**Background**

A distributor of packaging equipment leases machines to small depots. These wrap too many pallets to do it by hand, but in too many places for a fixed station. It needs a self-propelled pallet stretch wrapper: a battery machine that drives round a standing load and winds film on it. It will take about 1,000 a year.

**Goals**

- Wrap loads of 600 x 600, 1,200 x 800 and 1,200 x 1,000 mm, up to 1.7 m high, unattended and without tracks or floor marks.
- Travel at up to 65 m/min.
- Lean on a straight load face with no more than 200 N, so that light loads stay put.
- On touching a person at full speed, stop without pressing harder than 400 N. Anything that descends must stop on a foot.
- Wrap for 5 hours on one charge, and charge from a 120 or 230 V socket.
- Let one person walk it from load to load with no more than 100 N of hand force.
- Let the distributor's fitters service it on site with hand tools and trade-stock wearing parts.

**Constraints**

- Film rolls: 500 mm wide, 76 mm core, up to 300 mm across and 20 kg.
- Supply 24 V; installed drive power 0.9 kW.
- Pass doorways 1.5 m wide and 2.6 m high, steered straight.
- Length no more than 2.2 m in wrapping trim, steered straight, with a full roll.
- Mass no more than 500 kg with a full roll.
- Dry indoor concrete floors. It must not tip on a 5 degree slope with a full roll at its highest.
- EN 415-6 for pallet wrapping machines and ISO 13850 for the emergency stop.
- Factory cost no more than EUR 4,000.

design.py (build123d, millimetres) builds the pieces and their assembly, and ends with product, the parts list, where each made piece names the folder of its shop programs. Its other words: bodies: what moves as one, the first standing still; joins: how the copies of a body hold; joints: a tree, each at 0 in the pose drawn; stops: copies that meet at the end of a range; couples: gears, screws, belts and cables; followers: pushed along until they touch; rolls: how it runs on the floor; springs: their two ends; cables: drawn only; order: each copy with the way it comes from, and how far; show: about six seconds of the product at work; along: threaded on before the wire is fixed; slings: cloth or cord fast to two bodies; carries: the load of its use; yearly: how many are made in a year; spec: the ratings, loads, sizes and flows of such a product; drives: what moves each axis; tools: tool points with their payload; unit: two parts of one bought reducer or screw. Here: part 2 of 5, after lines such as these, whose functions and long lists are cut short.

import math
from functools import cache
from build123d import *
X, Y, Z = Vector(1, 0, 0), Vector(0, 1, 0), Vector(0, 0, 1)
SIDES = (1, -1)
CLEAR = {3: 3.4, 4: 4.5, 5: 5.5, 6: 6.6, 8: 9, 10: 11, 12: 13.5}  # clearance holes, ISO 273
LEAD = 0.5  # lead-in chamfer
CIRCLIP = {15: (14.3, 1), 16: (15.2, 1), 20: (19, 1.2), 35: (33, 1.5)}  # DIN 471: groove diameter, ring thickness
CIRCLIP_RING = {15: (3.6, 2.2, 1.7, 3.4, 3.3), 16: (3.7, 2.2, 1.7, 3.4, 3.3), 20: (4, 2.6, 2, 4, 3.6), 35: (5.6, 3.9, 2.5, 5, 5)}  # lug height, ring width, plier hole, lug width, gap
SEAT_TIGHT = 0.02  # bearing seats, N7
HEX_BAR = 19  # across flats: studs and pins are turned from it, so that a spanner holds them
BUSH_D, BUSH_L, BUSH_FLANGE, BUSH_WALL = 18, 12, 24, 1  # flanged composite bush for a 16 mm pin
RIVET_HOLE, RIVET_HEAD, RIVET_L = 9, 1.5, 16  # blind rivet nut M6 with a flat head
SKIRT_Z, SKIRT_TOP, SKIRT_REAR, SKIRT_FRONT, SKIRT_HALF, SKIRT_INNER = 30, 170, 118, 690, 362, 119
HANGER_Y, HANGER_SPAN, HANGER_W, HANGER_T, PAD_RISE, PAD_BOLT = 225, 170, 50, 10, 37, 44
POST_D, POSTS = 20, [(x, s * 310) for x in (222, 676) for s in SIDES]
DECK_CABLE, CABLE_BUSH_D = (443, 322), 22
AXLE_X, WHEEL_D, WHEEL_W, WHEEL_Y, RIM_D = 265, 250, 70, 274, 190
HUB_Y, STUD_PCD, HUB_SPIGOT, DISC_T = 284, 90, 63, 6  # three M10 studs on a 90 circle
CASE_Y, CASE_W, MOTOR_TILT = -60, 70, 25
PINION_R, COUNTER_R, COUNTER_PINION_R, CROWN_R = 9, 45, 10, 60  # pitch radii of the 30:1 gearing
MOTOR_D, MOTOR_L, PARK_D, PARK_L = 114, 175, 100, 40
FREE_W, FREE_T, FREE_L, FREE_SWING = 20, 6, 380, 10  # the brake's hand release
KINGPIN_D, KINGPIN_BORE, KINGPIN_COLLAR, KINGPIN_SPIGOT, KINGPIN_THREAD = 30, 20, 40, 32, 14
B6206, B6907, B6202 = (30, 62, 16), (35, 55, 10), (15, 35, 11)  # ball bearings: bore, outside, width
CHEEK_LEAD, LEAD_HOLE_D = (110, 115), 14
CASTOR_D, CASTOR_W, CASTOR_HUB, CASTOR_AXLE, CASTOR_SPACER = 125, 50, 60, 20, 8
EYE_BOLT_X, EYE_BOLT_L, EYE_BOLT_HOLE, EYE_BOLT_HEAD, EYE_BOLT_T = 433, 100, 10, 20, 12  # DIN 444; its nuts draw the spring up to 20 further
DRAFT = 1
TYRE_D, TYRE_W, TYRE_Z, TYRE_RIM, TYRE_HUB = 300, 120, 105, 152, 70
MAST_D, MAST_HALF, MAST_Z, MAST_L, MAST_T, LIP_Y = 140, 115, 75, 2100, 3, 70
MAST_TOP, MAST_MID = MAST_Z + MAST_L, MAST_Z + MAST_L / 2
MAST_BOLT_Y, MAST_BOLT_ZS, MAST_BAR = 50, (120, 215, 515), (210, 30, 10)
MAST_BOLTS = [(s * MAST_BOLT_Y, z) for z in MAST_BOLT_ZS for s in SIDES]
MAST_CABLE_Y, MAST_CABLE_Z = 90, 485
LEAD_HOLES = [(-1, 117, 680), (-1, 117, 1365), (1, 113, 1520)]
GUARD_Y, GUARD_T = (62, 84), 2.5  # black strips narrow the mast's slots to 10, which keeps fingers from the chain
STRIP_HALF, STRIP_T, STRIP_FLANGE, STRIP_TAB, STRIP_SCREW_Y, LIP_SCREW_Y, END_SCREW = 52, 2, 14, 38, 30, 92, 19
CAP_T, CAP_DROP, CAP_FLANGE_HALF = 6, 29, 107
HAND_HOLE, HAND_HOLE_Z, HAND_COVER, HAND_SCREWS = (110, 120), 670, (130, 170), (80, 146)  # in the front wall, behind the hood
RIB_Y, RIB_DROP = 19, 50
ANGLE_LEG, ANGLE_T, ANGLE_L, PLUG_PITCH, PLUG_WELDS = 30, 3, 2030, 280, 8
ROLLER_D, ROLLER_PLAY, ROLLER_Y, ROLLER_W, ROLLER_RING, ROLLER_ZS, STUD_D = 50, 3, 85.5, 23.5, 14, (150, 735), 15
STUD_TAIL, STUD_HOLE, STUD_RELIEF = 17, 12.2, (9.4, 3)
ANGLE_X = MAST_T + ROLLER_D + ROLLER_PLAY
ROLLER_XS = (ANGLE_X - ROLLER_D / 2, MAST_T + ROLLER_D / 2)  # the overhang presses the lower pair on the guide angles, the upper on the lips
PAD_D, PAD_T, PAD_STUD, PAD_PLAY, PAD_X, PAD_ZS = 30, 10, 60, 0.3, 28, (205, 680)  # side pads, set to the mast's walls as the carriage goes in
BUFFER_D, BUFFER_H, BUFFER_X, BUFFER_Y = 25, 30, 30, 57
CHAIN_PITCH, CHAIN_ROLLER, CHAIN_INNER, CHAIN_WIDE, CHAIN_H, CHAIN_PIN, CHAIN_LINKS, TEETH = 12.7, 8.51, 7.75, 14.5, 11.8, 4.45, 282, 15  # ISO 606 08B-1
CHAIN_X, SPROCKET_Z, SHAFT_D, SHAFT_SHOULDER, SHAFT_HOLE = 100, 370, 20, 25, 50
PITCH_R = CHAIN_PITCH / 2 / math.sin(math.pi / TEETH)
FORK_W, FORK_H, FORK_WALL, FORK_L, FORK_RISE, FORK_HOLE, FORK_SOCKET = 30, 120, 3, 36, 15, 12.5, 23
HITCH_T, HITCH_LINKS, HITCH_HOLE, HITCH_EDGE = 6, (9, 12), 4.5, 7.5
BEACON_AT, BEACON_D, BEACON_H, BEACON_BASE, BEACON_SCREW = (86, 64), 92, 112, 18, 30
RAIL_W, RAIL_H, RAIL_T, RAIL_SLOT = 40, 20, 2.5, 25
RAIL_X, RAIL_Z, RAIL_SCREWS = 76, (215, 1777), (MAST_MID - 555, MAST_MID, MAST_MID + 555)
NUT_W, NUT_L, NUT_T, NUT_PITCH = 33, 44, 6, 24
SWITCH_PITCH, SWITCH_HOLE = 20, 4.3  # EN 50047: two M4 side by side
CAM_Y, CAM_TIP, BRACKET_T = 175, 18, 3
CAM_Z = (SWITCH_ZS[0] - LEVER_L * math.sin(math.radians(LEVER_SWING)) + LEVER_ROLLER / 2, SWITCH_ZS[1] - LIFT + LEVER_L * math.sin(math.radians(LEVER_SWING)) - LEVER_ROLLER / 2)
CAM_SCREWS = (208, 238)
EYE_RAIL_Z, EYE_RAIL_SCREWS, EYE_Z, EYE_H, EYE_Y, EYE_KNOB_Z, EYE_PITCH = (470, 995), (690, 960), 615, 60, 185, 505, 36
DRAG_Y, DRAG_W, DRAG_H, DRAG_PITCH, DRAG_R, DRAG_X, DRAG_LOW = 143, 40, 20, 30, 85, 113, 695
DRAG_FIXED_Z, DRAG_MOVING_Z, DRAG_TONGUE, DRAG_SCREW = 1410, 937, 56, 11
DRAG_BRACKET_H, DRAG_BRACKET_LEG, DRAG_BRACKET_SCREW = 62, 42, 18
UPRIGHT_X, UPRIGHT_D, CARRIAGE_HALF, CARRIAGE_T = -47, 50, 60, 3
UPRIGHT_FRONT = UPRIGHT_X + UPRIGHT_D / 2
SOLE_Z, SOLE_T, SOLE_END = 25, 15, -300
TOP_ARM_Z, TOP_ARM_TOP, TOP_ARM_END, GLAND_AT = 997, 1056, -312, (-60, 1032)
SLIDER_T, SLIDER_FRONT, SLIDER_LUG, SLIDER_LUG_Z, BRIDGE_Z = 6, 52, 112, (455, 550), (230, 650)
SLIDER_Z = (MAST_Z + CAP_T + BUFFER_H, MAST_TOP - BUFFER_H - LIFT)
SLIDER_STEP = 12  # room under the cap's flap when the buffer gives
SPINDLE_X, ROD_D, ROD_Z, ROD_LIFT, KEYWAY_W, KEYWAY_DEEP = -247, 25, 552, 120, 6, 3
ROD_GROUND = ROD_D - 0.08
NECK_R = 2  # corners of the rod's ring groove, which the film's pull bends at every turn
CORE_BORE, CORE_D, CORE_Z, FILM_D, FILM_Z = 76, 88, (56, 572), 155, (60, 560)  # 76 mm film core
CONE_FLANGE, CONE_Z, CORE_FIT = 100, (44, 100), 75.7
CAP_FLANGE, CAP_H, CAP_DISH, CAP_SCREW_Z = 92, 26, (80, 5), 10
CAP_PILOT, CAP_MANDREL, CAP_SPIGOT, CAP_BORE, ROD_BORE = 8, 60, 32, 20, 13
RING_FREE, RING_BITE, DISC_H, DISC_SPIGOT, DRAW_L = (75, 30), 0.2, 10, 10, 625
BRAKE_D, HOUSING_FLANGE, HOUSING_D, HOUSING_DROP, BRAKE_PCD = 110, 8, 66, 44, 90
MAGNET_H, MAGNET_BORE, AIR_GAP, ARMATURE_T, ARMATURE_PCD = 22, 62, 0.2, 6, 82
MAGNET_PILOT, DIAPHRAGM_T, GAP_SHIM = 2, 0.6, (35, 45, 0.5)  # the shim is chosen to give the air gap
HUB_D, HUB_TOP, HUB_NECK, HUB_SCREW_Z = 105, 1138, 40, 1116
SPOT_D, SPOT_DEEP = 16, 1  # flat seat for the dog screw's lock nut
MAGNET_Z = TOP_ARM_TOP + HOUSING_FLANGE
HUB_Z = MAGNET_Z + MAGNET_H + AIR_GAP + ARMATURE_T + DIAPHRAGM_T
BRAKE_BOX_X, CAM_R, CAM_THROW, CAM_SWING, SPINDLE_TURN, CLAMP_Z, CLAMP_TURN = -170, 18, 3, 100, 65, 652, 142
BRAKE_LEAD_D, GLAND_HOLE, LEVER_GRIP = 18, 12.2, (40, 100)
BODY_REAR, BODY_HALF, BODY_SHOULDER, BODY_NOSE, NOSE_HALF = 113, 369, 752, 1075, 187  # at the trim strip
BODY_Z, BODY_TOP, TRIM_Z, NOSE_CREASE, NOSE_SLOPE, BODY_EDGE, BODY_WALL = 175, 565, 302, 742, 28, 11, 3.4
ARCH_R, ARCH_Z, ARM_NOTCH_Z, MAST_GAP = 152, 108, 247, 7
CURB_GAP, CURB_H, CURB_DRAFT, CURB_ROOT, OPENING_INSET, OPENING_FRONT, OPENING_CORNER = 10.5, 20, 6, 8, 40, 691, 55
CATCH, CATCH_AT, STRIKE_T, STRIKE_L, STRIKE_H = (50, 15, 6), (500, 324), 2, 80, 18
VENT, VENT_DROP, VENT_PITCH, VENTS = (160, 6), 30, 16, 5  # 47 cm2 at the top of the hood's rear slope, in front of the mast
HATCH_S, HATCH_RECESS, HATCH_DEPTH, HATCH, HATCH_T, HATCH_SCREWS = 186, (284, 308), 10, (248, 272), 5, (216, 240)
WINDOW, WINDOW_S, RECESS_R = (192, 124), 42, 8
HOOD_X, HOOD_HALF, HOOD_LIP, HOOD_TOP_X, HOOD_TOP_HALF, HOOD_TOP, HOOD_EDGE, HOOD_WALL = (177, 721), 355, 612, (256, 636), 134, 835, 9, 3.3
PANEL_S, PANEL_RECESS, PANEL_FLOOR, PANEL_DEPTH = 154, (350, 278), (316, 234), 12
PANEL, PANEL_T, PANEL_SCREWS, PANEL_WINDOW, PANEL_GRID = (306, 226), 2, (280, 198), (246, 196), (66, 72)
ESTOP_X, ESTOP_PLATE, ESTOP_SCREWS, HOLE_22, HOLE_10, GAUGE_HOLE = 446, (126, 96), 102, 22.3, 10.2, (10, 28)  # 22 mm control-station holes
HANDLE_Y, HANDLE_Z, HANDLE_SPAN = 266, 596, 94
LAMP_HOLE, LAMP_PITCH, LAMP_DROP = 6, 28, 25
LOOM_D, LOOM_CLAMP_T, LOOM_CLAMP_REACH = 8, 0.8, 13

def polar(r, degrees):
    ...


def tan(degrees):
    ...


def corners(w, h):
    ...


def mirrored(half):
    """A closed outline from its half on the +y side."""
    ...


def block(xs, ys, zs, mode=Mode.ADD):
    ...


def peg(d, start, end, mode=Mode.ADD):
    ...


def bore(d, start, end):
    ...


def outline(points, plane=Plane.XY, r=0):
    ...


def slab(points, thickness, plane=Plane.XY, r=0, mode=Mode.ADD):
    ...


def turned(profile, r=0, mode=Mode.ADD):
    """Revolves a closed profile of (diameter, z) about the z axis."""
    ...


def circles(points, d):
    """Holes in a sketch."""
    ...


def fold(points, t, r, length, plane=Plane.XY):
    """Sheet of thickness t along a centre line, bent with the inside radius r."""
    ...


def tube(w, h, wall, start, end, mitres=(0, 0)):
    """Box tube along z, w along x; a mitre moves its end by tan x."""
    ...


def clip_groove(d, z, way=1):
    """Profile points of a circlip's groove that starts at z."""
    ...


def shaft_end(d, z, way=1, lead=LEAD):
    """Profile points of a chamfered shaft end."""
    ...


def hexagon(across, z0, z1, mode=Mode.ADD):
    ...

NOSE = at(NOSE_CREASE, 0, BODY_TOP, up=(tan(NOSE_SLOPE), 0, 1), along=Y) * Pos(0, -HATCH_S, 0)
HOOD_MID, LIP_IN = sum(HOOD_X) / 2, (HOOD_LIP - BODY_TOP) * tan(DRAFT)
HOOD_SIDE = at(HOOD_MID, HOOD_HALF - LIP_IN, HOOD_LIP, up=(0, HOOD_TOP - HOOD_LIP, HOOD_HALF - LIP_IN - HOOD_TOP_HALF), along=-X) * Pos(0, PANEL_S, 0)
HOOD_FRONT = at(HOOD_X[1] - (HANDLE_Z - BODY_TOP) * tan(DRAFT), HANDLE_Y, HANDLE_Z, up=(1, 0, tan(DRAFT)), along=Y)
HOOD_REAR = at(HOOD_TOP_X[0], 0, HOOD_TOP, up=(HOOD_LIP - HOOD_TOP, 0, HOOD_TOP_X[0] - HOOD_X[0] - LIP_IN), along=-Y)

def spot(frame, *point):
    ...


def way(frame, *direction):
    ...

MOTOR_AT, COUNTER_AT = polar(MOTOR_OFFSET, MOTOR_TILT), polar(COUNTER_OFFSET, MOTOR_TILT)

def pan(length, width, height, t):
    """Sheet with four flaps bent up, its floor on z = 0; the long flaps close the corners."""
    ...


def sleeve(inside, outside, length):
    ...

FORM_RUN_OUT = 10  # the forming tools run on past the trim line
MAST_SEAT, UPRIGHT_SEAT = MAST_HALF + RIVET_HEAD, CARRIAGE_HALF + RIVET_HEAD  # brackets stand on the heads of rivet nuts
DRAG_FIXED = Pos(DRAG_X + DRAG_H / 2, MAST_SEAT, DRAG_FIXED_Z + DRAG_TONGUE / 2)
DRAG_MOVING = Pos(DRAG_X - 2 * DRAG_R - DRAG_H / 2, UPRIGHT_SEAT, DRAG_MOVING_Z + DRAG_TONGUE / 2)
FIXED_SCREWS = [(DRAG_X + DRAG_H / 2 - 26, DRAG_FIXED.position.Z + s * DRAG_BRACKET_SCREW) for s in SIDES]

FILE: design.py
MOVING_SCREWS = [(UPRIGHT_X + 4, DRAG_MOVING.position.Z + s * DRAG_BRACKET_SCREW) for s in SIDES]
UPRIGHT_NUTS = [*[(1, x, z) for x, z in MOVING_SCREWS], *[(-1, UPRIGHT_X, z) for z in (*CAM_SCREWS, *EYE_RAIL_SCREWS)]]


def make_mast():
    rear, front, side = MAST_T / 2, MAST_D - MAST_T / 2, MAST_HALF - MAST_T / 2
    with BuildPart() as mast:
        fold(mirrored([(rear, LIP_Y), (rear, side), (front, side)]), MAST_T, MAST_T + 1, MAST_L, Plane.XY.offset(MAST_Z))
        for d, points in ((CLEAR[10], MAST_BOLTS), (6, [(y, HAND_HOLE_Z + z) for y, z in corners(*HAND_SCREWS)]), (SHAFT_HOLE, [(0, SPROCKET_Z)]), (CABLE_BUSH_D, [(s * MAST_CABLE_Y, MAST_CABLE_Z) for s in SIDES])):
            for y, z in points:
                bore(d, (MAST_D - MAST_T, y, z), (MAST_D, y, z))
        with BuildSketch(Plane((MAST_D - MAST_T, 0, HAND_HOLE_Z), x_dir=Y, z_dir=X)):
            RectangleRounded(*HAND_HOLE, 20)
        extrude(amount=MAST_T, mode=Mode.SUBTRACT)
        for s in SIDES:
            bore(CLEAR[6], (0, s * LIP_SCREW_Y, MAST_TOP - END_SCREW), (MAST_T, s * LIP_SCREW_Y, MAST_TOP - END_SCREW))
        for d, points in ((LEAD_HOLE_D, LEAD_HOLES), (6, [(-1, RAIL_X, z) for z in RAIL_SCREWS]), (RIVET_HOLE, [(1, x, z) for x, z in FIXED_SCREWS])):
            for s, x, z in points:
                bore(d, (x, s * MAST_HALF, z), (x, s * (MAST_HALF - MAST_T), z))
    return mast.part


def make_hand_cover():
    with BuildPart() as cover:
        with BuildSketch():
            RectangleRounded(*HAND_COVER, 8)
            circles(corners(*HAND_SCREWS), CLEAR[6])
        extrude(amount=STRIP_T)
    return cover.part


def make_mast_bar():
    """It carries the bolts' pull out to the mast's side walls."""
    with BuildPart() as bar:
        with BuildSketch():
            Rectangle(*MAST_BAR[:2])
            circles([(s * MAST_BOLT_Y, 0) for s in SIDES], CLEAR[10])
        extrude(amount=MAST_BAR[2])
    return bar.part


def make_guide_angle():
    """Plug-welded to the mast's side; the switch rail's threads are then cut through both."""
    with BuildPart() as angle:
        slab([(0, 0), (ANGLE_LEG, 0), (ANGLE_LEG, ANGLE_T), (ANGLE_T, ANGLE_T), (ANGLE_T, ANGLE_LEG), (0, ANGLE_LEG)], ANGLE_L, Plane.XY.offset(-ANGLE_L / 2))
        for z in RAIL_SCREWS:
            bore(6, (RAIL_X - ANGLE_X, 0, z - MAST_MID), (RAIL_X - ANGLE_X, ANGLE_T, z - MAST_MID))
        for k in range(PLUG_WELDS):
            z = (k - (PLUG_WELDS - 1) / 2) * PLUG_PITCH
            bore(CLEAR[8], (0.6 * ANGLE_LEG, 0, z), (0.6 * ANGLE_LEG, ANGLE_T, z))
    return angle.part


def make_mast_foot():
    inside, front, relief = MAST_HALF - MAST_T, MAST_D - MAST_T, MAST_T + 3 * CAP_T
    with BuildPart() as foot:
        slab(mirrored([(relief, STRIP_HALF), (MAST_T, STRIP_HALF), (MAST_T, inside - 5), (MAST_T + 5, inside), (front - 5, inside), (front, inside - 5)]), CAP_T)
        fold([(MAST_T + CAP_T / 2, CAP_DROP + CAP_T), (MAST_T + CAP_T / 2, CAP_T / 2), (MAST_D / 2, CAP_T / 2)], CAP_T, CAP_T, 2 * STRIP_HALF - 12, Plane.XZ.offset(6 - STRIP_HALF))
        for s in SIDES:
            bore(6, (MAST_T, s * STRIP_SCREW_Y, END_SCREW), (MAST_T + CAP_T, s * STRIP_SCREW_Y, END_SCREW))
            bore(CLEAR[6], (BUFFER_X, s * BUFFER_Y, 0), (BUFFER_X, s * BUFFER_Y, CAP_T))
    return foot.part


CAP_FLAPS = (MAST_T + CAP_T / 2, MAST_D - MAST_T - CAP_T / 2 - 0.5)


def make_mast_cap():
    rear, front = CAP_FLAPS
    with BuildPart() as cap:
        fold([(rear, -CAP_DROP), (rear, CAP_T / 2), (front, CAP_T / 2), (front, -CAP_DROP)], CAP_T, CAP_T, 2 * CAP_FLANGE_HALF, Plane.XZ.offset(-CAP_FLANGE_HALF))
        block((rear + 2 * CAP_T, front - 2 * CAP_T), (-MAST_HALF, MAST_HALF), (0, CAP_T))
        for s in SIDES:
            for y in (STRIP_SCREW_Y, LIP_SCREW_Y):
                bore(6, (MAST_T, s * y, -END_SCREW), (MAST_T + CAP_T, s * y, -END_SCREW))
            bore(CLEAR[6], (BUFFER_X, s * BUFFER_Y, 0), (BUFFER_X, s * BUFFER_Y, CAP_T))
            bore(CLEAR[5], (BEACON_AT[0], BEACON_AT[1] + s * BEACON_SCREW, 0), (BEACON_AT[0], BEACON_AT[1] + s * BEACON_SCREW, CAP_T))
        bore(LEAD_HOLE_D, (*BEACON_AT, 0), (*BEACON_AT, CAP_T))
        bore(CLEAR[10], (CHAIN_X, 0, 0), (CHAIN_X, 0, CAP_T))
    return cap.part


def make_cap_rib():
    """Two of them carry the chain's pull to the cap's flaps, and keep the idler's fork from turning."""
    rear, front, corner = CAP_FLAPS[0] + CAP_T / 2, CAP_FLAPS[1] - CAP_T / 2, CAP_T + 2
    with BuildPart() as rib:
        slab([(rear, -corner), (rear, 5 - CAP_DROP), (CHAIN_X - FORK_W / 2, -RIB_DROP), (CHAIN_X + FORK_W / 2, -RIB_DROP), (front, -CAP_DROP), (front, -corner), (front - corner, 0), (rear + corner, 0)], CAP_T)
    return rib.part


def make_cover_strip():
    side, flat = STRIP_HALF - STRIP_T / 2, STRIP_HALF - 2.5 * STRIP_T
    with BuildPart() as strip:
        fold(mirrored([(STRIP_FLANGE, side), (STRIP_T / 2, side)]), STRIP_T, STRIP_T, MAST_L - 2 * STRIP_TAB, Plane.XY.offset(STRIP_TAB))
        block((0, STRIP_T), (-flat, flat), (0, MAST_L))
        for zs in ((0, STRIP_TAB - 2 * STRIP_T), (MAST_L - STRIP_TAB + 2 * STRIP_T, MAST_L)):  # full-width ends keep the slots narrow
            block((0, STRIP_T), (-STRIP_HALF, STRIP_HALF), zs)
        for s in SIDES:
            for z in (END_SCREW, MAST_L - END_SCREW):
                bore(CLEAR[6], (0, s * STRIP_SCREW_Y, z), (STRIP_T, s * STRIP_SCREW_Y, z))
    return strip.part


def make_idler_fork():
    """Along z, with y upward in the product."""
    with BuildPart() as fork:
        tube(FORK_W, FORK_H, FORK_WALL, -FORK_L / 2, FORK_L / 2)
        bore(FORK_HOLE, (-FORK_W / 2, -FORK_RISE, 0), (FORK_W / 2, -FORK_RISE, 0))
        bore(CLEAR[10], (0, FORK_H / 2, 0), (0, FORK_H / 2 - FORK_WALL, 0))
        bore(FORK_SOCKET, (0, -FORK_H / 2, 0), (0, 2 * FORK_WALL - FORK_H / 2, 0))  # the tension bolt and its socket go in here
    return fork.part


RAIL_SECTION = [(s * x, y) for s in SIDES for x, y in [(RAIL_W / 2, 0), (RAIL_W / 2, RAIL_H), (RAIL_SLOT / 2, RAIL_H), (RAIL_SLOT / 2, RAIL_H - RAIL_T), (RAIL_W / 2 - RAIL_T, RAIL_H - RAIL_T), (RAIL_W / 2 - RAIL_T, RAIL_T)][::s]]


def rail(ends, screws):
    with BuildPart() as part:
        slab(RAIL_SECTION, ends[1] - ends[0], Plane.XY.offset(ends[0]))
        for z in screws:
            bore(CLEAR[6], (0, 0, z), (0, RAIL_T, z))
    return part.part


def make_switch_rail():
    return rail(RAIL_Z, RAIL_SCREWS)


def make_photocell_rail():
    return rail(EYE_RAIL_Z, EYE_RAIL_SCREWS)


def make_slide_nut():
    with BuildPart() as nut:
        with BuildSketch():
            RectangleRounded(NUT_W, NUT_L, 3)
            circles([(0, s * NUT_PITCH / 2) for s in SIDES], 5)
        extrude(amount=NUT_T)
    return nut.part


def make_switch_nut():
    with BuildPart() as nut:
        with BuildSketch():
            RectangleRounded(NUT_W, NUT_W, 3)
            circles([(s * SWITCH_PITCH / 2, 0) for s in SIDES], 4)
        extrude(amount=NUT_T)
    return nut.part


def chain_bracket(frame, back, screws):
    """An angle between a side wall and the energy chain's tongue; back is the way its foot points."""
    x, reach = -back * BRACKET_T / 2, DRAG_Y + DRAG_W / 2 + 3 - frame.position.Y
    with BuildPart() as bracket:
        fold([(back * DRAG_BRACKET_LEG, BRACKET_T / 2), (x, BRACKET_T / 2), (x, reach)], BRACKET_T, BRACKET_T, DRAG_BRACKET_H, Plane.XY.offset(-DRAG_BRACKET_H / 2))
        for sx, sz in screws:
            hole = Vector(sx, frame.position.Y, sz) - frame.position
            bore(CLEAR[6], hole, hole + Y * BRACKET_T)
        for s in SIDES:
            hole = Vector(0, DRAG_Y + s * DRAG_SCREW - frame.position.Y, 0)
            bore(CLEAR[5], hole, hole - X * back * BRACKET_T)
    return bracket.part


def make_fixed_chain_bracket():
    return chain_bracket(DRAG_FIXED, -1, FIXED_SCREWS)


def make_moving_chain_bracket():
    return chain_bracket(DRAG_MOVING, 1, MOVING_SCREWS)


# Carriage

def make_upright():
    with BuildPart() as upright:
        tube(UPRIGHT_D, 2 * CARRIAGE_HALF, CARRIAGE_T, SOLE_Z + SOLE_T, TOP_ARM_Z)
        for s, x, z in UPRIGHT_NUTS:
            bore(RIVET_HOLE, (x - UPRIGHT_X, s * CARRIAGE_HALF, z), (x - UPRIGHT_X, s * (CARRIAGE_HALF - CARRIAGE_T), z))
    return upright.part


def make_sole():
    with BuildPart() as sole:
        with BuildSketch():
            add(outline(mirrored([(SOLE_END, CARRIAGE_HALF), (UPRIGHT_FRONT, CARRIAGE_HALF)]), r=4))
            circles([(SPINDLE_X, 0)], 12)
            circles([(UPRIGHT_X, 0)], SOLE_T + 1)  # for the safety pad's lead
        extrude(amount=SOLE_T)
    return sole.part


TOP_ARM_MID = (TOP_ARM_END + UPRIGHT_FRONT) / 2
BRAKE_SCREWS = [polar(BRAKE_PCD / 2, a) for a in (45, 135, 225, 315)]
ARMATURE_SCREWS = [polar(ARMATURE_PCD / 2, a) for a in (60, 180, 300)]


def make_top_arm():
    """Drawn open side up."""
    x = SPINDLE_X - TOP_ARM_MID
    with BuildPart() as arm:
        pan(UPRIGHT_FRONT - TOP_ARM_END, 2 * CARRIAGE_HALF, TOP_ARM_TOP - TOP_ARM_Z, CARRIAGE_T)
        for d, points in ((HOUSING_D + 0.4, [(x, 0)]), (CLEAR[5], [(x + a, b) for a, b in BRAKE_SCREWS]), (BRAKE_LEAD_D, [(BRAKE_BOX_X - TOP_ARM_MID, 0)])):
            for point in points:
                bore(d, (*point, 0), (*point, CARRIAGE_T))
        bore(GLAND_HOLE, (GLAND_AT[0] - TOP_ARM_MID, -CARRIAGE_HALF, TOP_ARM_TOP - GLAND_AT[1]), (GLAND_AT[0] - TOP_ARM_MID, CARRIAGE_HALF, TOP_ARM_TOP - GLAND_AT[1]))  # M12 x 1.5 glands
    return arm.part


def make_slider_plate():
    (low, high), (lug0, lug1), run = SLIDER_Z, SLIDER_LUG_Z, SLIDER_LUG - SLIDER_FRONT
    step = BUFFER_X - BUFFER_D / 2 - 1
    with BuildPart() as plate:
        with BuildSketch():
            add(outline([(UPRIGHT_FRONT, low), (SLIDER_FRONT, low), (SLIDER_FRONT, lug0 - run), (SLIDER_LUG, lug0), (SLIDER_LUG, lug1), (SLIDER_FRONT, lug1 + run), (SLIDER_FRONT, high),
                         (step, high), (step, high - SLIDER_STEP), (UPRIGHT_FRONT, high - SLIDER_STEP)]))
            circles(list(zip(ROLLER_XS, ROLLER_ZS)), STUD_HOLE)
            circles([(PAD_X, z) for z in PAD_ZS], 10)
        extrude(amount=SLIDER_T)
    return plate.part


SLIDER_Y = CARRIAGE_HALF - SLIDER_T
HITCH_ZS = [SPROCKET_Z + k * CHAIN_PITCH for k in HITCH_LINKS]


def make_slider_bridge():
    with BuildPart() as bridge:
        with BuildSketch():
            Rectangle(2 * SLIDER_Y, BRIDGE_Z[1] - BRIDGE_Z[0])
        extrude(amount=SLIDER_T)
    return bridge.part


def make_chain_anchor():
    """Each end of the chain is pinned to it by a connecting link. With the carriage 170 up, both stand in the mast's hand hole."""
    low, high, tip, heel = HITCH_ZS[0] - HITCH_EDGE, HITCH_ZS[1] + HITCH_EDGE, PITCH_R - HITCH_EDGE, PITCH_R + HITCH_EDGE
    with BuildPart() as anchor:
        with BuildSketch():
            add(outline([(tip, low), (heel, low), (SLIDER_Y, low - 10), (SLIDER_Y, high + 10), (heel, high), (tip, high)]))
            circles([(PITCH_R, z) for z in HITCH_ZS], HITCH_HOLE)
        extrude(amount=HITCH_T)
    return anchor.part


def stud(collar, seat, tail, root):
    """A 15 mm bearing stud with an M12 tail; z = 0 is the plate that it stands on."""
    with BuildPart() as part:
        turned([*shaft_end(12, -tail, -1, 1)[::-1], *root, (STUD_D, 0), *clip_groove(STUD_D, collar + seat), *shaft_end(STUD_D, collar + seat + 4)])
        hexagon(HEX_BAR, 0, collar)
    return part.part


def make_roller_stud():
    return stud(ROLLER_Y - CARRIAGE_HALF, ROLLER_RING, SLIDER_T + STUD_TAIL, [(12, 0)])


def make_cone_stud():
    """It is screwed into the sole."""
    d, wide = STUD_RELIEF
    return stud(CONE_Z[0] - SOLE_Z - SOLE_T, CONE_Z[1] - CONE_Z[0], SOLE_T, [(12, -wide), (d, -wide), (d, 0)])


def make_switch_cam():
    y, x = -UPRIGHT_SEAT - BRACKET_T / 2, UPRIGHT_FRONT - BRACKET_T / 2
    with BuildPart() as cam:
        fold([(UPRIGHT_X - 18, y), (x, y), (x, -CAM_Y), (CAM_TIP, -CAM_Y)], BRACKET_T, BRACKET_T, CAM_Z[1] - CAM_Z[0], Plane.XY.offset(CAM_Z[0]))
        for z in CAM_SCREWS:
            bore(CLEAR[6], (UPRIGHT_X, -UPRIGHT_SEAT, z), (UPRIGHT_X, -UPRIGHT_SEAT - BRACKET_T, z))
    return cam.part


EYE_FACE, EYE_X = -UPRIGHT_SEAT - RAIL_H, UPRIGHT_X - RAIL_W / 2 - 2

def make_photocell_bracket():
    y, x, low = EYE_FACE - BRACKET_T / 2, EYE_X - BRACKET_T / 2, EYE_Z - EYE_H / 2
    with BuildPart() as bracket:
        fold([(UPRIGHT_X + RAIL_W / 2, y), (x, y), (x, -EYE_Y - 25)], BRACKET_T, BRACKET_T, EYE_H, Plane.XY.offset(low))
        block((UPRIGHT_X - 15, UPRIGHT_X + RAIL_W / 2), (EYE_FACE, EYE_FACE - BRACKET_T), (EYE_KNOB_Z - 22, low))
        for z in (EYE_KNOB_Z, EYE_KNOB_Z + NUT_PITCH):
            bore(CLEAR[5], (UPRIGHT_X, EYE_FACE, z), (UPRIGHT_X, EYE_FACE - BRACKET_T, z))
        for s in SIDES:
            bore(CLEAR[4], (EYE_X, -EYE_Y + s * EYE_PITCH / 2, EYE_Z - 15), (EYE_X - BRACKET_T, -EYE_Y + s * EYE_PITCH / 2, EYE_Z - 15))
    return bracket.part


# Film spindle

def make_core_cone():
    seat, deep, length, flange = B6202[1] - SEAT_TIGHT, B6202[2], CONE_Z[1] - CONE_Z[0], CORE_Z[0] - CONE_Z[0]
    with BuildPart() as cone:
        turned([(seat + 1, 0), (CONE_FLANGE - 2, 0), (CONE_FLANGE, 1), (CONE_FLANGE, flange), (CORE_FIT, flange), (CORE_FIT, length - 20), (CORE_FIT - 12, length), (seat + 1, length), (seat, length - LEAD),
                (seat, length - deep), (seat - 5, length - deep), (seat - 5, deep), (seat, deep), (seat, LEAD)])
    return cone.part


RING_H = RING_FREE[1] - CAM_THROW
DISC_Z = CORE_Z[1] - CAP_PILOT - RING_H


def make_core_cap():
    """It drops into the core without force. The rod's end stands on its shoulder, and its mandrel carries the rubber ring."""
    (dish, deep), seat = CAP_DISH, ROD_Z - CORE_Z[1]
    with BuildPart() as cap:
        turned([(CAP_BORE, -CAP_SPIGOT), *shaft_end(CAP_MANDREL, -CAP_SPIGOT, -1, 1)[1::-1], (CAP_MANDREL, -CAP_PILOT), (CORE_FIT - 1, -CAP_PILOT), (CORE_FIT, LEAD - CAP_PILOT), (CORE_FIT, 0), (CAP_FLANGE, 0),
                *shaft_end(CAP_FLANGE, CAP_H, lead=1)[:2], (dish, CAP_H), (dish - 2 * deep, CAP_H - deep), (ROD_D + 2, CAP_H - deep), (ROD_D, CAP_H - deep - 1), (ROD_D, seat), (CAP_BORE, seat)])
        bore(8, (0, 0, CAP_SCREW_Z), (CAP_FLANGE / 2, 0, CAP_SCREW_Z))
    return cap.part


def make_pressure_disc():
    """The cam lever draws it up with 800 N, as set by its nut. The rubber ring then swells against the core with 0.3 MPa, and holds 40 N m; opened, it is 1 smaller than the core."""
    with BuildPart() as disc:
        turned([(CLEAR[8], -DISC_H), (RING_FREE[0] - DISC_H, -DISC_H), (RING_FREE[0], -2), (RING_FREE[0], 0), (CAP_BORE - 0.3, 0), *shaft_end(CAP_BORE - 0.3, DISC_SPIGOT, lead=1)[:2], (CLEAR[8], DISC_SPIGOT)])
    return disc.part


def make_brake_housing():
    seat, deep, pilot, top = B6907[1] - SEAT_TIGHT, B6907[2], MAGNET_BORE - 0.06, HOUSING_FLANGE + MAGNET_PILOT
    with BuildPart() as housing:
        turned([(seat + 1, -HOUSING_DROP), (HOUSING_D - 2, -HOUSING_DROP), (HOUSING_D, 1 - HOUSING_DROP), (HOUSING_D, 0), (BRAKE_D, 0), (BRAKE_D, HOUSING_FLANGE), (pilot, HOUSING_FLANGE), *shaft_end(pilot, top)[:2],
                (seat + 1, top), (seat, top - LEAD), (seat, HOUSING_FLANGE - deep), (seat - 4, HOUSING_FLANGE - deep), (seat - 4, deep - HOUSING_DROP), (seat, deep - HOUSING_DROP), (seat, LEAD - HOUSING_DROP)])
        for point in BRAKE_SCREWS:
            bore(CLEAR[5], (*point, 0), (*point, HOUSING_FLANGE))
    return housing.part


def make_brake_hub():
    """z = 0 is the face that carries the armature's spring."""
    seat, inside, top, low = B6907[0], ROD_D, HUB_TOP - HUB_Z, TOP_ARM_TOP - HOUSING_DROP - HUB_Z
    shoulder = MAGNET_Z + GAP_SHIM[2] - HUB_Z
    with BuildPart() as hub:
        turned([(inside, low - 6), *shaft_end(seat, low - 6, -1)[1::-1], *clip_groove(seat, low, -1)[::-1], (seat, shoulder), (HUB_NECK, shoulder), (HUB_NECK, 0), (HUB_D, 0), (HUB_D, top - 3), (HUB_D - 6, top), (inside + 2, top), (inside, top - 1)])
        for point in ARMATURE_SCREWS:
            bore(5, (*point, 0), (*point, 13))
            bore(4.2, (*point, 0), (*point, 16))
        for d, start in ((8, 0), (SPOT_D, HUB_D / 2 - SPOT_DEEP)):
            bore(d, (start, 0, HUB_SCREW_Z - HUB_Z), (HUB_D / 2, 0, HUB_SCREW_Z - HUB_Z))
    return hub.part


ROD_TOP = HUB_TOP + 2
KEYWAY_Z = (HUB_SCREW_Z - ROD_LIFT + 1.1, HUB_SCREW_Z + 1)


def make_spindle_rod():
    """A tube round the draw rod. Lifted and given a quarter turn, it hangs on the dog screw by the ring groove, and leaves both hands free for the roll."""
    neck, low, high = ROD_D - 2 * KEYWAY_DEEP, KEYWAY_Z[0] - KEYWAY_W / 2 - NECK_R, KEYWAY_Z[0] + KEYWAY_W / 2 + NECK_R
    with BuildPart() as rod:
        turned([(ROD_BORE, ROD_Z), *shaft_end(ROD_GROUND, ROD_Z, -1)[1::-1], (ROD_GROUND, low), (neck, low), (neck, high), (ROD_GROUND, high), *shaft_end(ROD_GROUND, ROD_TOP)[:2], (ROD_BORE, ROD_TOP)])
        fillet(rod.edges().filter_by(GeomType.CIRCLE).group_by(SortBy.RADIUS)[1], NECK_R)
        with BuildSketch(Plane.YZ.offset(ROD_D / 2 - KEYWAY_DEEP)):
            with Locations((0, sum(KEYWAY_Z) / 2)):
                SlotCenterToCenter(KEYWAY_Z[1] - KEYWAY_Z[0], KEYWAY_W, rotation=90)
        extrude(amount=KEYWAY_DEEP, mode=Mode.SUBTRACT)
    return rod.part


# Covers

def faceted(planes, edge, wall):
    """The convex solid behind these (point, normal) planes, with rounded edges, less a wall."""
    with BuildPart() as core:
        Box(3000, 3000, 3000)
        for point, normal in planes:
            normal = Vector(normal).normalized()
            split(bisect_by=Plane(Vector(point) - normal * edge, z_dir=normal), keep=Keep.BOTTOM)
    return core.part.solid().offset_3d(None, edge - wall, kind=Kind.ARC)


def recess(form, frame, mouth, floor, depth, wall):
    """A sunk field with sloping sides and rounded edges, or the room that its wall takes."""
    planes = [(-Z * depth, -Z), (Z * depth, Z), *[(out * s * m / 2, out * s - Z * (m - f) / 2 / depth) for out, m, f in zip((X, Y), mouth, floor) for s in SIDES]]
    add(faceted(planes, RECESS_R, -wall).moved(frame), mode=Mode.SUBTRACT)
    around = form.faces().filter_by(Plane(frame)).sort_by(Axis(frame))[-1]
    fillet(around.inner_wires()[0].edges(), RECESS_R + 2 - wall)


BODY_PLAN = mirrored([(BODY_REAR, BODY_HALF), (BODY_SHOULDER, BODY_HALF), (BODY_NOSE, NOSE_HALF)])
BODY_WALLS = [((*a, TRIM_Z), Z.cross(Vector(b) - Vector(a)).normalized() + Z * tan(DRAFT)) for a, b in zip(BODY_PLAN, BODY_PLAN[1:] + BODY_PLAN[:1])]
OPENING = mirrored([(x, HOOD_HALF - OPENING_INSET - y) for x, y in ((HOOD_X[0] + OPENING_INSET, OPENING_CORNER), (HOOD_X[0] + OPENING_INSET + OPENING_CORNER, 0), (OPENING_FRONT - OPENING_CORNER - 10, 0), (OPENING_FRONT, OPENING_CORNER + 10))])
TRIM_PLAY = 0.1
CUTTER_R = 5  # inside corners of the trimmed openings


@cache
def body_form(wall=0):
    curb = [((x, y, BODY_TOP), (*n, tan(CURB_DRAFT))) for x, y, n in ((HOOD_X[0] + CURB_GAP, 0, (-1, 0)), (HOOD_X[1] - CURB_GAP, 0, (1, 0)), (0, HOOD_HALF - CURB_GAP, (0, 1)), (0, CURB_GAP - HOOD_HALF, (0, -1)))]
    with BuildPart() as form:
        add(faceted([*BODY_WALLS, ((0, 0, BODY_TOP), Z), (NOSE.position, way(NOSE, 0, 0, 1)), ((0, 0, 0), -Z)], BODY_EDGE, wall))
        add(faceted([*curb, ((0, 0, BODY_TOP + CURB_H), Z), ((0, 0, BODY_TOP - 2 * CURB_H), -Z)], BODY_EDGE, wall))
        root = form.faces().filter_by(Plane.XY).sort_by(Axis.Z)[-2].inner_wires()[0].edges()
        fillet(root, CURB_ROOT + 0.8 * wall)  # the sheet stays thicker over this ridge of the tool
        recess(form, NOSE, HATCH_RECESS, [size - 2 * HATCH_DEPTH for size in HATCH_RECESS], HATCH_DEPTH, wall)
        split(bisect_by=Plane.XY.offset(BODY_Z - FORM_RUN_OUT))
    return form.part


ARM_NOTCH = (SKIRT_FRONT, BODY_NOSE - 30)


def make_body():
    with BuildPart() as body:
        add(body_form())
        add(body_form(BODY_WALL), mode=Mode.SUBTRACT)
        split(bisect_by=Plane.XY.offset(BODY_Z))
        slab(OPENING, 2 * CURB_H, Plane.XY.offset(BODY_TOP), CUTTER_R, Mode.SUBTRACT)
        slab(mirrored([(0, MAST_HALF + MAST_GAP), (MAST_D + MAST_GAP, MAST_HALF + MAST_GAP)]), 2 * BODY_TOP, r=CUTTER_R, mode=Mode.SUBTRACT)
        bore(2 * ARCH_R, (AXLE_X, -2 * BODY_HALF, ARCH_Z), (AXLE_X, 2 * BODY_HALF, ARCH_Z))
        slab([(x, z) for x, z in zip(ARM_NOTCH[:1] * 2 + ARM_NOTCH[1:] * 2, (0, ARM_NOTCH_Z, ARM_NOTCH_Z, 0))], BODY_HALF + 10, Plane.XZ, CUTTER_R, Mode.SUBTRACT)
        slab(mirrored([(-WINDOW[0] / 2, WINDOW[1] / 2), (WINDOW[0] / 2, WINDOW[1] / 2)]), 2 * HATCH_DEPTH, Plane(NOSE * Pos(0, WINDOW_S, -2 * HATCH_DEPTH)), CUTTER_R, Mode.SUBTRACT)
        for x, y in corners(*HATCH_SCREWS):
            bore(CLEAR[5], spot(NOSE, x, y, 0), spot(NOSE, x, y, -2 * HATCH_DEPTH))
        for point in POSTS:
            bore(CLEAR[8], (*point, BODY_TOP), (*point, BODY_TOP + 2 * CURB_H))
    return body.part


def make_hatch():
    with BuildPart() as hatch:
        with BuildSketch():
            RectangleRounded(*HATCH, 6)
            with Locations((0, WINDOW_S)):
                RectangleRounded(*WINDOW, CUTTER_R, mode=Mode.SUBTRACT)
            circles(corners(*HATCH_SCREWS), CLEAR[5])
        extrude(amount=HATCH_T)
    return hatch.part


@cache
def hood_form(wall=0):
    rise, planes = HOOD_TOP - HOOD_LIP, [((0, 0, HOOD_TOP), Z), ((0, 0, BODY_TOP - 5 * FORM_RUN_OUT), -Z)]
    for out, base, top in ((-X, -HOOD_X[0], -HOOD_TOP_X[0]), (X, HOOD_X[1], HOOD_TOP_X[1]), (Y, HOOD_HALF, HOOD_TOP_HALF), (-Y, HOOD_HALF, HOOD_TOP_HALF)):
        planes += [(out * base + Z * BODY_TOP, out + Z * tan(DRAFT)), (out * top + Z * HOOD_TOP, out * rise + Z * (base - LIP_IN - top))]
    with BuildPart() as form:
        add(faceted(planes, HOOD_EDGE, wall))
        recess(form, HOOD_SIDE, PANEL_RECESS, PANEL_FLOOR, PANEL_DEPTH, wall)
        split(bisect_by=Plane.XY.offset(BODY_TOP - FORM_RUN_OUT))
    return form.part


VENT_YS = [-VENT_DROP - k * VENT_PITCH for k in range(VENTS)]


def make_hood():
    with BuildPart() as hood:
        add(hood_form())
        add(hood_form(HOOD_WALL), mode=Mode.SUBTRACT)
        split(bisect_by=Plane.XY.offset(BODY_TOP + TRIM_PLAY))
        window = [spot(HOOD_SIDE, x, y, -PANEL_DEPTH) for x, y in mirrored([(s * PANEL_WINDOW[0] / 2, PANEL_WINDOW[1] / 2) for s in SIDES])]
        slab([(p.X, p.Y) for p in window], HOOD_TOP, r=CUTTER_R, mode=Mode.SUBTRACT)  # routed from above
        for x, y in corners(*PANEL_SCREWS):
            bore(CLEAR[4], spot(HOOD_SIDE, x, y, 0), spot(HOOD_SIDE, x, y, -2 * PANEL_DEPTH))
        for s in SIDES:
            bore(CLEAR[6], spot(HOOD_FRONT, s * HANDLE_SPAN / 2, 0, 1), spot(HOOD_FRONT, s * HANDLE_SPAN / 2, 0, -2 * HOOD_WALL))
            bore(CLEAR[4], (ESTOP_X + s * ESTOP_SCREWS / 2, 0, HOOD_TOP), (ESTOP_X + s * ESTOP_SCREWS / 2, 0, HOOD_TOP - 2 * HOOD_WALL))
        bore(ESTOP_PLATE[1] / 2, (ESTOP_X, 0, HOOD_TOP), (ESTOP_X, 0, HOOD_TOP - 2 * HOOD_WALL))
        with BuildSketch(Plane(HOOD_REAR)):
            with Locations(*[(0, y) for y in VENT_YS]):
                SlotOverall(*VENT)
        extrude(amount=2 * HOOD_WALL, both=True, mode=Mode.SUBTRACT)
    return hood.part


CATCH_TOP = BODY_TOP + CURB_H + CATCH[2]


def make_hood_strike():
    """Bonded inside the hood's lip; its foot lies on the magnet."""
    y = HOOD_HALF - HOOD_WALL - STRIKE_T / 2 - (CATCH_TOP + STRIKE_T / 2 - BODY_TOP) * tan(DRAFT)
    with BuildPart() as strike:
        fold([(CATCH_AT[1] - CATCH[1] / 2, STRIKE_T / 2), (y, STRIKE_T / 2), (y - (STRIKE_H - STRIKE_T / 2) * tan(DRAFT), STRIKE_H)], STRIKE_T, STRIKE_T, STRIKE_L, Plane.YZ.offset(-STRIKE_L / 2))
    return strike.part


def cell(column, row):
    """The middle of a field of the control panel, counted from the front and from the top."""
    return (column - 1.5) * PANEL_GRID[0], (1 - row) * PANEL_GRID[1]


KNOBS, DIAL, KEY, GAUGE = [cell(0, 0), cell(1, 0), cell(2, 0), cell(2, 1)], cell(2, 2), cell(0, 2), cell(3, 0)
BUTTONS = {"Stop": cell(0, 1), "Start": cell(1, 1), "Cycle": cell(3, 1), "Jog": cell(1, 2), "Reset": cell(3, 2)}
LAMPS = [(BUTTONS["Cycle"][0] + s * LAMP_PITCH / 2, BUTTONS["Cycle"][1] - LAMP_DROP) for s in SIDES]


def make_control_panel():
    with BuildPart() as panel:
        with BuildSketch():
            RectangleRounded(*PANEL, 4)
            circles(corners(*PANEL_SCREWS), CLEAR[4])
            circles([*KNOBS, DIAL], HOLE_10)
            circles(LAMPS, LAMP_HOLE)
            circles([*BUTTONS.values(), KEY], HOLE_22)
            with Locations(GAUGE):
                RectangleRounded(*GAUGE_HOLE, 2, mode=Mode.SUBTRACT)
        extrude(amount=PANEL_T)
    return panel.part


def make_stop_plate():
    x, y = ESTOP_PLATE[0] / 2 + 8, ESTOP_PLATE[1] / 2 + 3
    with BuildPart() as plate:
        with BuildSketch():
            add(outline([(x, 0), (0, y), (-x, 0), (0, -y)], r=12))
            circles([(0, 0)], HOLE_22)
            circles([(s * ESTOP_SCREWS / 2, 0) for s in SIDES], CLEAR[4])
        extrude(amount=PANEL_T)
    return plate.part


# Standard fasteners

ACROSS = {3: 5.5, 4: 7, 5: 8, 6: 10, 8: 13, 10: 16, 12: 18}
HEADS = {"ISO4762": {4: (7, 4), 5: (8.5, 5), 6: (10, 6), 8: (13, 8)}, "ISO7380": {4: (7.6, 2.2), 5: (9.5, 2.75), 6: (10.5, 3.3), 8: (14, 4.4)}, "ISO7045": {3: (5.6, 2.4), 4: (8, 3.1)}}
HEIGHTS = {"ISO4017": {8: 5.3, 10: 6.4, 12: 7.5}, "ISO4032": {10: 8.4}, "ISO4035": {8: 4, 10: 5}, "ISO10511": {4: 3.2, 5: 4.7, 8: 6.8, 10: 8.4, 12: 10.8}}
COLLARS, WASHERS = {4: (6.6, 5), 5: (7.5, 6.2), 8: (12.2, 9.2), 10: (15, 11.4), 12: (16.9, 14.4)}, {10: (10.5, 20, 2)}


@cache
def standard(code):
    kind, size = code.split()
    d, length = (float(v) for v in (size[1:] + "x0").split("x")[:2])
    with BuildPart() as part:
        if kind == "ISO7089":
            add(sleeve(*WASHERS[d]))
        elif kind in ("ISO4032", "ISO4035", "ISO10511"):
            hexagon(ACROSS[d], 0, HEIGHTS[kind][d])
            if kind == "ISO10511":
                peg(COLLARS[d][0], (0, 0, 0), (0, 0, COLLARS[d][1]))
            bore(d, (0, 0, 0), (0, 0, 2 * d))
        else:
            turned([(0, 0), (d, 0), *shaft_end(d, -length, -1, min(0.6, 0.12 * d))])
            if kind == "ISO4017":
                hexagon(ACROSS[d], 0, HEIGHTS[kind][d])
            elif kind in HEADS:
                wide, high = HEADS[kind][d]
                crown = {"ISO4762": [(wide, 0.9 * high), (0.9 * wide, high)], "ISO7380": [(wide, 0.15 * high), (0.8 * wide, 0.6 * high), (0.45 * wide, high)], "ISO7045": [(wide, 0.45 * high), (0.6 * wide, high)]}[kind]
                turned([(0, 0), (wide, 0), *crown, (0, high)])
                hexagon(0.75 * d if kind == "ISO4762" else 0.5 * d, high / 2, high, Mode.SUBTRACT)
    return part.part


# Screws in tapped holes, studs and plain nuts go in with medium-strength thread locker.
FASTENERS = {
    "Axle bolt": "ISO4017 M10x20", "Wheel nut": "ISO10511 M10", "Front axle screw": "ISO4017 M8x16", "Arm bolt": "ISO4017 M10x55", "Arm washer": "ISO7089 M10", "Slit screw": "ISO4762 M8x45",
    "Hoop screw": "ISO7380 M6x16", "Skirt screw": "ISO7380 M8x16", "Tiller nut": "ISO10511 M10", "Mast bolt": "ISO4017 M10x25", "Gearbox screw": "ISO4762 M8x16", "Sprocket screw": "ISO4762 M6x16",
    "Strip screw": "ISO7380 M6x8", "Lip screw": "ISO7380 M6x10", "Buffer screw": "ISO7380 M6x12", "Beacon screw": "ISO7380 M5x16", "Tension bolt": "ISO4017 M10x65", "Fork nut": "ISO4032 M10", "Tension nut": "ISO10511 M10",
    "Idler bolt": "ISO4017 M12x45", "Idler nut": "ISO10511 M12", "Stud nut": "ISO10511 M12", "Rail screw": "ISO7380 M6x10", "Switch screw": "ISO4762 M4x35", "Bracket screw": "ISO7380 M6x20", "Dog nut": "ISO4035 M8",
    "Tongue screw": "ISO7380 M5x16", "Tongue nut": "ISO10511 M5", "Slide screw": "ISO7380 M5x12", "Photocell screw": "ISO7045 M4x12", "Brake screw": "ISO4762 M5x20", "Armature screw": "ISO7380 M5x12", "Cap set screw": "ISO4026 M8x25",
    "Body screw": "ISO7380 M8x16", "Hatch screw": "ISO7380 M5x16", "Panel screw": "ISO7380 M4x12", "Panel nut": "ISO10511 M4", "Handle screw": "ISO7380 M6x12", "Bush nut": "ISO4035 M10x0.75",
    "Tie rod": "ROD M8x320", "Tie nut": "ISO10511 M8", "Plate bolt": "ISO4017 M8x16", "Unit screw": "ISO7045 M4x10", "Board screw": "ISO7045 M3x6",
    "Eye nut": "ISO4032 M10", "Sensor nut": "ISO4035 M8x1", "Lid screw": "ISO7380 M4x8", "Cover screw": "ISO7380 M6x8", "Pad nut": "ISO4035 M10", "Draw rod": f"ROD M8x{DRAW_L}", "Draw nut": "ISO10511 M8",
}


def fit(name, places):
    return [place * standard(FASTENERS[name]) for place in places]


@cache
def make_circlip(d):
    (groove, t), (lug, band, hole, wide, gap) = CIRCLIP[d], CIRCLIP_RING[d]
    inner, aside = groove / 2, (gap + wide) / 2
    down = math.sqrt((inner + lug - hole) ** 2 - aside**2)
    with BuildPart() as ring:
        with BuildSketch() as flat:
            with Locations((0, 0.2 * band)):
                Circle(inner + 0.8 * band)
            with Locations(*[(s * aside, -0.6 * inner) for s in SIDES]):
                Rectangle(wide, inner + lug, align=(Align.CENTER, Align.MAX))
            Circle(inner + lug, mode=Mode.INTERSECT)
            Circle(inner, mode=Mode.SUBTRACT)
            Rectangle(gap, inner + 2 * lug, align=(Align.CENTER, Align.MAX), mode=Mode.SUBTRACT)
            fillet(flat.vertices(), 0.15 * band)
            circles([(s * aside, -down) for s in SIDES], hole)
        extrude(amount=t)
    return ring.part


@cache
def make_bearing_ring(size, outer):
    """The outer ring is drawn with the balls and seals."""
    inside, outside, wide = size
    groove, land, lip = (inside + k * (outside - inside) for k in (0.18, 0.3, 0.8))
    if outer:
        half = [(outside, 0), (lip, 0), (lip, 0.3), (land + 0.1, 0.3), (land + 0.1, 0.3 * wide + 0.05), (groove + 0.1, 0.3 * wide + 0.05)]
    else:
        half = [(inside, 0), (land, 0), (land, 0.3 * wide), (groove, 0.3 * wide)]
    with BuildPart() as ring:
        turned([*half, *[(d, wide - z) for d, z in reversed(half)]])
    return ring.part


def ring_nut(d, outside, high):
    with BuildPart() as nut:
        add(sleeve(d, outside, high))
        with PolarLocations(outside / 2, 4):
            Box(3, 5, 3 * high, mode=Mode.SUBTRACT)
    return nut.part


def make_rivet_nut():
    """Drawn before it is set, without its fold"""
    end = RIVET_HEAD - RIVET_L
    with BuildPart() as nut:
        turned([(6, end), (RIVET_HOLE - 0.9, end), (RIVET_HOLE - 0.1, end + 0.4), (RIVET_HOLE - 0.1, 0), (13, 0), (13, RIVET_HEAD), (7.2, RIVET_HEAD), (7.2, end + 6.5), (6, end + 6.5)])
    return nut.part


def make_bush():
    """Its flange stands on z = 0."""
    inside, end = BUSH_D - 2 * BUSH_WALL, BUSH_WALL - BUSH_L
    with BuildPart() as bush:
        turned([(inside, end), (BUSH_D - 1, end), (BUSH_D, end + LEAD), (BUSH_D, 0), (BUSH_FLANGE, 0), (BUSH_FLANGE, BUSH_WALL), (inside, BUSH_WALL)])
    return bush.part


def make_kingpin_liner():
    with BuildPart() as liner:
        turned([(17, -12), (KINGPIN_BORE - 1, -12), (KINGPIN_BORE + 0.6, -9), (KINGPIN_BORE + 0.6, 0), (27, 0), (27, 3), (20, 3), (17, 1.5)])
    return liner.part


def make_cable_clip():
    """Its base sticks on z = 0."""
    with BuildPart() as clip:
        block((-14, 14), (-14, 14), (0, 2))
        fold([(-10, 2), (-10, 12.5), (10, 12.5), (10, 2)], 1.6, 1.5, 10, Plane.XZ.offset(-5))
    return clip.part


def make_loom_clamp():
    """Its tab lies on z = 0, with the screw at the origin."""
    centre = (LOOM_CLAMP_REACH, LOOM_D / 2 + LOOM_CLAMP_T + 0.1)
    with BuildPart() as clamp:
        block((-5, LOOM_CLAMP_REACH), (-6, 6), (0, LOOM_CLAMP_T))
        along_y(2 * centre[1], centre, -6, 6)
        along_y(LOOM_D + 0.2, centre, -6, 6, Mode.SUBTRACT)
        bore(CLEAR[4], (0, 0, 0), (0, 0, LOOM_CLAMP_T))
    return clamp.part


def make_eye_bolt():
    """Its shank runs along -x from the eye."""
    with BuildPart() as bolt:
        along_y(EYE_BOLT_HEAD, (0, 0), -EYE_BOLT_T / 2, EYE_BOLT_T / 2)
        peg(10, (-EYE_BOLT_L, 0, 0), (0, 0, 0))
        along_y(EYE_BOLT_HOLE, (0, 0), -EYE_BOLT_T / 2, EYE_BOLT_T / 2, Mode.SUBTRACT)
    return bolt.part


def make_slot_guard():
    with BuildPart() as guard:
        block((0, GUARD_T), (0, GUARD_Y[1] - GUARD_Y[0]), (0, MAST_L - CAP_T - CAP_DROP - 2))
    return guard.part


def make_gland():
    with BuildPart() as gland:
        turned([(7.5, -8), (12, -8), (12, 5.5), (16.7, 5.5), (16.7, 16), (12, 22), (7.5, 22)])
        hexagon(15, 0, 3.5)
        bore(7.5, (0, 0, -8), (0, 0, 22))
    return gland.part


def make_grommet(hole, wall):
    inside = hole - 5
    with BuildPart() as grommet:
        turned([(inside, -wall - 4), (hole - 1, -wall - 4), (hole + 1.2, -wall), (hole, -wall), (hole, 0), (hole + 12, 0), (hole + 12, 2), (hole + 7, 4), (inside + 2, 4), (inside, 3)])
    return grommet.part


# Bought: drive axle and wheels. The axle lies along y through its origin.

CASE_YS, TUBE_END, HUB_T = (CASE_Y - CASE_W / 2, CASE_Y + CASE_W / 2), 266, 12
WHEEL_STUDS = [polar(STUD_PCD / 2, a) for a in (90, 210, 330)]


def along_y(d, centre, y0, y1, mode=Mode.ADD):
    peg(d, (centre[0], y0, centre[1]), (centre[0], y1, centre[1]), mode)


def make_axle_case():
    y0, y1 = CASE_YS
    with BuildPart() as case:
        for inset, mode in ((0, Mode.ADD), (6, Mode.SUBTRACT)):
            for d, centre in ((2 * CROWN_R + 36, (0, 0)), (MOTOR_D + 22, COUNTER_AT), (MOTOR_D + 8, MOTOR_AT)):
                along_y(d - 2 * inset, centre, y0 + inset, y1 - inset, mode)
        for s, y in zip(SIDES, (y1, y0)):
            along_y(96, (0, 0), y, y + s * 12)  # tube flange
            along_y(60, (0, 0), y, s * TUBE_END)
            block((-PAD_BOLT - 16, PAD_BOLT + 16), (s * HANGER_Y - HANGER_W / 2, s * HANGER_Y + HANGER_W / 2), (PAD_RISE - 9, PAD_RISE))
            along_y(46, (0, 0), y - s * 6, s * TUBE_END, Mode.SUBTRACT)
            along_y(52, (0, 0), s * (TUBE_END - 15), s * TUBE_END, Mode.SUBTRACT)
            for k in SIDES:
                bore(CLEAR[10], (k * PAD_BOLT, s * HANGER_Y, PAD_RISE - 9), (k * PAD_BOLT, s * HANGER_Y, PAD_RISE))
        along_y(15.1, COUNTER_AT, y0 + 2, y1 - 2, Mode.SUBTRACT)
        along_y(15.1, MOTOR_AT, y0 + 2, y1, Mode.SUBTRACT)
    return case.part


def make_axle_motor():
    y0, y1 = CASE_YS[1], CASE_YS[1] + MOTOR_L
    with BuildPart() as motor:
        along_y(MOTOR_D, MOTOR_AT, y0, y1)
        block((MOTOR_AT[0] + 40, MOTOR_AT[0] + 80), (y1 - 50, y1), (MOTOR_AT[1] - 18, MOTOR_AT[1] + 18))  # terminal box
        along_y(MOTOR_D - 30, MOTOR_AT, y0 + 12, y1 - 12, Mode.SUBTRACT)
        along_y(15.1, MOTOR_AT, y0, y1, Mode.SUBTRACT)
    return motor.part


def make_parking_brake():
    y = CASE_YS[1] + MOTOR_L
    with BuildPart() as brake:
        along_y(PARK_D, MOTOR_AT, y, y + PARK_L)
        along_y(PARK_D - 20, MOTOR_AT, y + 5, y + 13, Mode.SUBTRACT)
        along_y(15.1, MOTOR_AT, y, y + 20, Mode.SUBTRACT)
    return brake.part


def make_brake_release():
    """It stands between battery and electrical plate. Pushed forward, it latches the brake open, so that the cart can be pushed, and opens a microswitch inside the brake's cover."""
    with BuildPart() as lever:
        along_y(50, (0, 0), 0, FREE_T)
        with BuildSketch(Plane.XZ):
            with Locations((0, FREE_L / 2)):
                SlotOverall(FREE_L, FREE_W, rotation=90)
        extrude(amount=-FREE_T)
    return lever.part


def make_motor_rotor():
    y0, y1 = CASE_YS[1], CASE_YS[1] + MOTOR_L
    with BuildPart() as rotor:
        along_y(15, MOTOR_AT, CASE_YS[0] + 3, y1 + 18)
        along_y(2 * PINION_R - 0.2, MOTOR_AT, y0 - 26, y0 - 8)
        along_y(MOTOR_D - 32, MOTOR_AT, y0 + 20, y1 - 50)  # armature
        along_y(44, MOTOR_AT, y1 - 50, y1 - 18)  # commutator
        along_y(PARK_D - 24, MOTOR_AT, y1 + 5.2, y1 + 12.8)  # brake disc
    return rotor.part


def make_countershaft():
    y0, y1 = CASE_YS
    with BuildPart() as shaft:
        along_y(15, COUNTER_AT, y0 + 2.2, y1 - 2.2)
        along_y(2 * COUNTER_R, COUNTER_AT, y1 - 24, y1 - 10)
        along_y(2 * COUNTER_PINION_R - 0.2, COUNTER_AT, y0 + 8, y1 - 24)
    return shaft.part


def make_differential():
    y0, y1 = CASE_YS
    with BuildPart() as cage:
        along_y(2 * CROWN_R, (0, 0), y0 + 10, y0 + 32)
        along_y(70, (0, 0), y0 + 7, y0 + 44)
        along_y(45, (0, 0), y0 + 1, y1 - 1)
        along_y(25, (0, 0), y0, CASE_Y, Mode.SUBTRACT)
        along_y(25.1, (0, 0), CASE_Y, y1, Mode.SUBTRACT)
    return cage.part


def half_shaft(inner):
    """Along z, which points outward."""
    with BuildPart() as shaft:
        turned([(0, inner), (25, inner), (25, TUBE_END + 1), (40, TUBE_END + 1), (40, HUB_Y - HUB_T), (120, HUB_Y - HUB_T), (120, HUB_Y), (HUB_SPIGOT, HUB_Y), *shaft_end(HUB_SPIGOT, HUB_Y + 12, lead=1)])
        for point in WHEEL_STUDS:
            peg(10, (*point, HUB_Y), (*point, HUB_Y + 20))
    return shaft.part


def make_drive_rim():
    with BuildPart() as rim:
        turned([(HUB_SPIGOT + 0.2, HUB_Y), (RIM_D - 10, HUB_Y), (RIM_D - 10, WHEEL_Y), (RIM_D, WHEEL_Y), (RIM_D, WHEEL_Y + WHEEL_W), (RIM_D - 10, WHEEL_Y + WHEEL_W), (RIM_D - 10, HUB_Y + DISC_T), (HUB_SPIGOT + 0.2, HUB_Y + DISC_T)])
        for point in WHEEL_STUDS:
            bore(CLEAR[10], (*point, HUB_Y), (*point, HUB_Y + DISC_T))
    return rim.part


def tread(inside, outside, z, wide, edge):
    with BuildPart() as part:
        turned([(inside, z), (outside, z), (outside, z + wide), (inside, z + wide)])
        fillet([e for e in part.edges().filter_by(GeomType.CIRCLE) if e.radius > inside / 2 + 1], edge)
    return part.part


def hub_bore(length, seat, wide, start=0):
    half = [(0, 0), (seat, 0), (seat, wide), (seat - 6, wide)]
    turned([*[(d, start + z) for d, z in half], *[(d, start + length - z) for d, z in reversed(half)]], mode=Mode.SUBTRACT)


def wheel_bearings(length, seat, wide):
    """Two ball bearings and the spacer between them, for a 20 mm axle."""
    half = [(20, 0), (26, 0), (26, 1), (seat - 0.1, 1), (seat - 0.1, wide - 0.1), (26, wide - 0.1)]
    with BuildPart() as part:
        turned([*half, *[(d, length - z) for d, z in reversed(half)]])
    return part.part


def make_front_wheel_centre():
    rim, side, mid = CASTOR_D - 20, (CASTOR_HUB - CASTOR_W) / 2, CASTOR_HUB / 2
    half = [(0, 0.5), (57, 0.5), (57, mid - 3), (rim - 11, mid - 3), (rim - 11, side), (rim, side)]
    with BuildPart() as centre:
        turned([*half, *[(d, CASTOR_HUB - z) for d, z in reversed(half)]])
        hub_bore(CASTOR_HUB, 47, 14.5)
    return centre.part

def make_feeler_tyre():
    r, half, bead = TYRE_D / 2, TYRE_W / 2, TYRE_RIM / 2
    with BuildPart() as tyre:
        for wall, mode in ((0, Mode.ADD), (6, Mode.SUBTRACT)):
            with BuildSketch(Plane.XZ):
                with BuildLine():
                    for s in SIDES:
                        Line((bead, s * (half - 14 - wall)), (bead + 8, s * (half - 14 - wall)))
                        ThreePointArc((bead + 8, s * (half - 14 - wall)), (bead + 34, s * (half - wall)), (r - 4 - wall, s * (half - 30)))
                    ThreePointArc((r - 4 - wall, half - 30), (r - wall, 0), (r - 4 - wall, 30 - half))
                    Line((bead, half - 14 - wall), (bead, 14 + wall - half))
                make_face()
            revolve(axis=Axis.Z, mode=mode)
        for z in (-18, 0, 18):  # tread grooves
            turned([(TYRE_D - 6, z - 1.5), (TYRE_D + 2, z - 1.5), (TYRE_D + 2, z + 1.5), (TYRE_D - 6, z + 1.5)], mode=Mode.SUBTRACT)
    return tyre.part


def make_feeler_rim():
    side, hub = TYRE_W / 2 - 14, TYRE_HUB / 2
    half = [(0, hub - 0.5), (48, hub - 0.5), (48, 2), (TYRE_RIM - 40, 2), (TYRE_RIM - 28, side - 16), (TYRE_RIM - 5, side - 12), (TYRE_RIM - 5, side + 2.5), (TYRE_RIM + 14, side + 2.5), (TYRE_RIM + 14, side), (TYRE_RIM, side),
            (TYRE_RIM, side - 14), (TYRE_RIM - 23, side - 18), (TYRE_RIM - 34, 2)]
    with BuildPart() as rim:
        turned([*half, *[(d, -z) for d, z in reversed(half)]])
        peg(8, (0, -TYRE_RIM / 2 + 17, 16), (0, -TYRE_RIM / 2 + 42, 30))  # valve
        hub_bore(TYRE_HUB, 42, 12.5, -hub)
    return rim.part
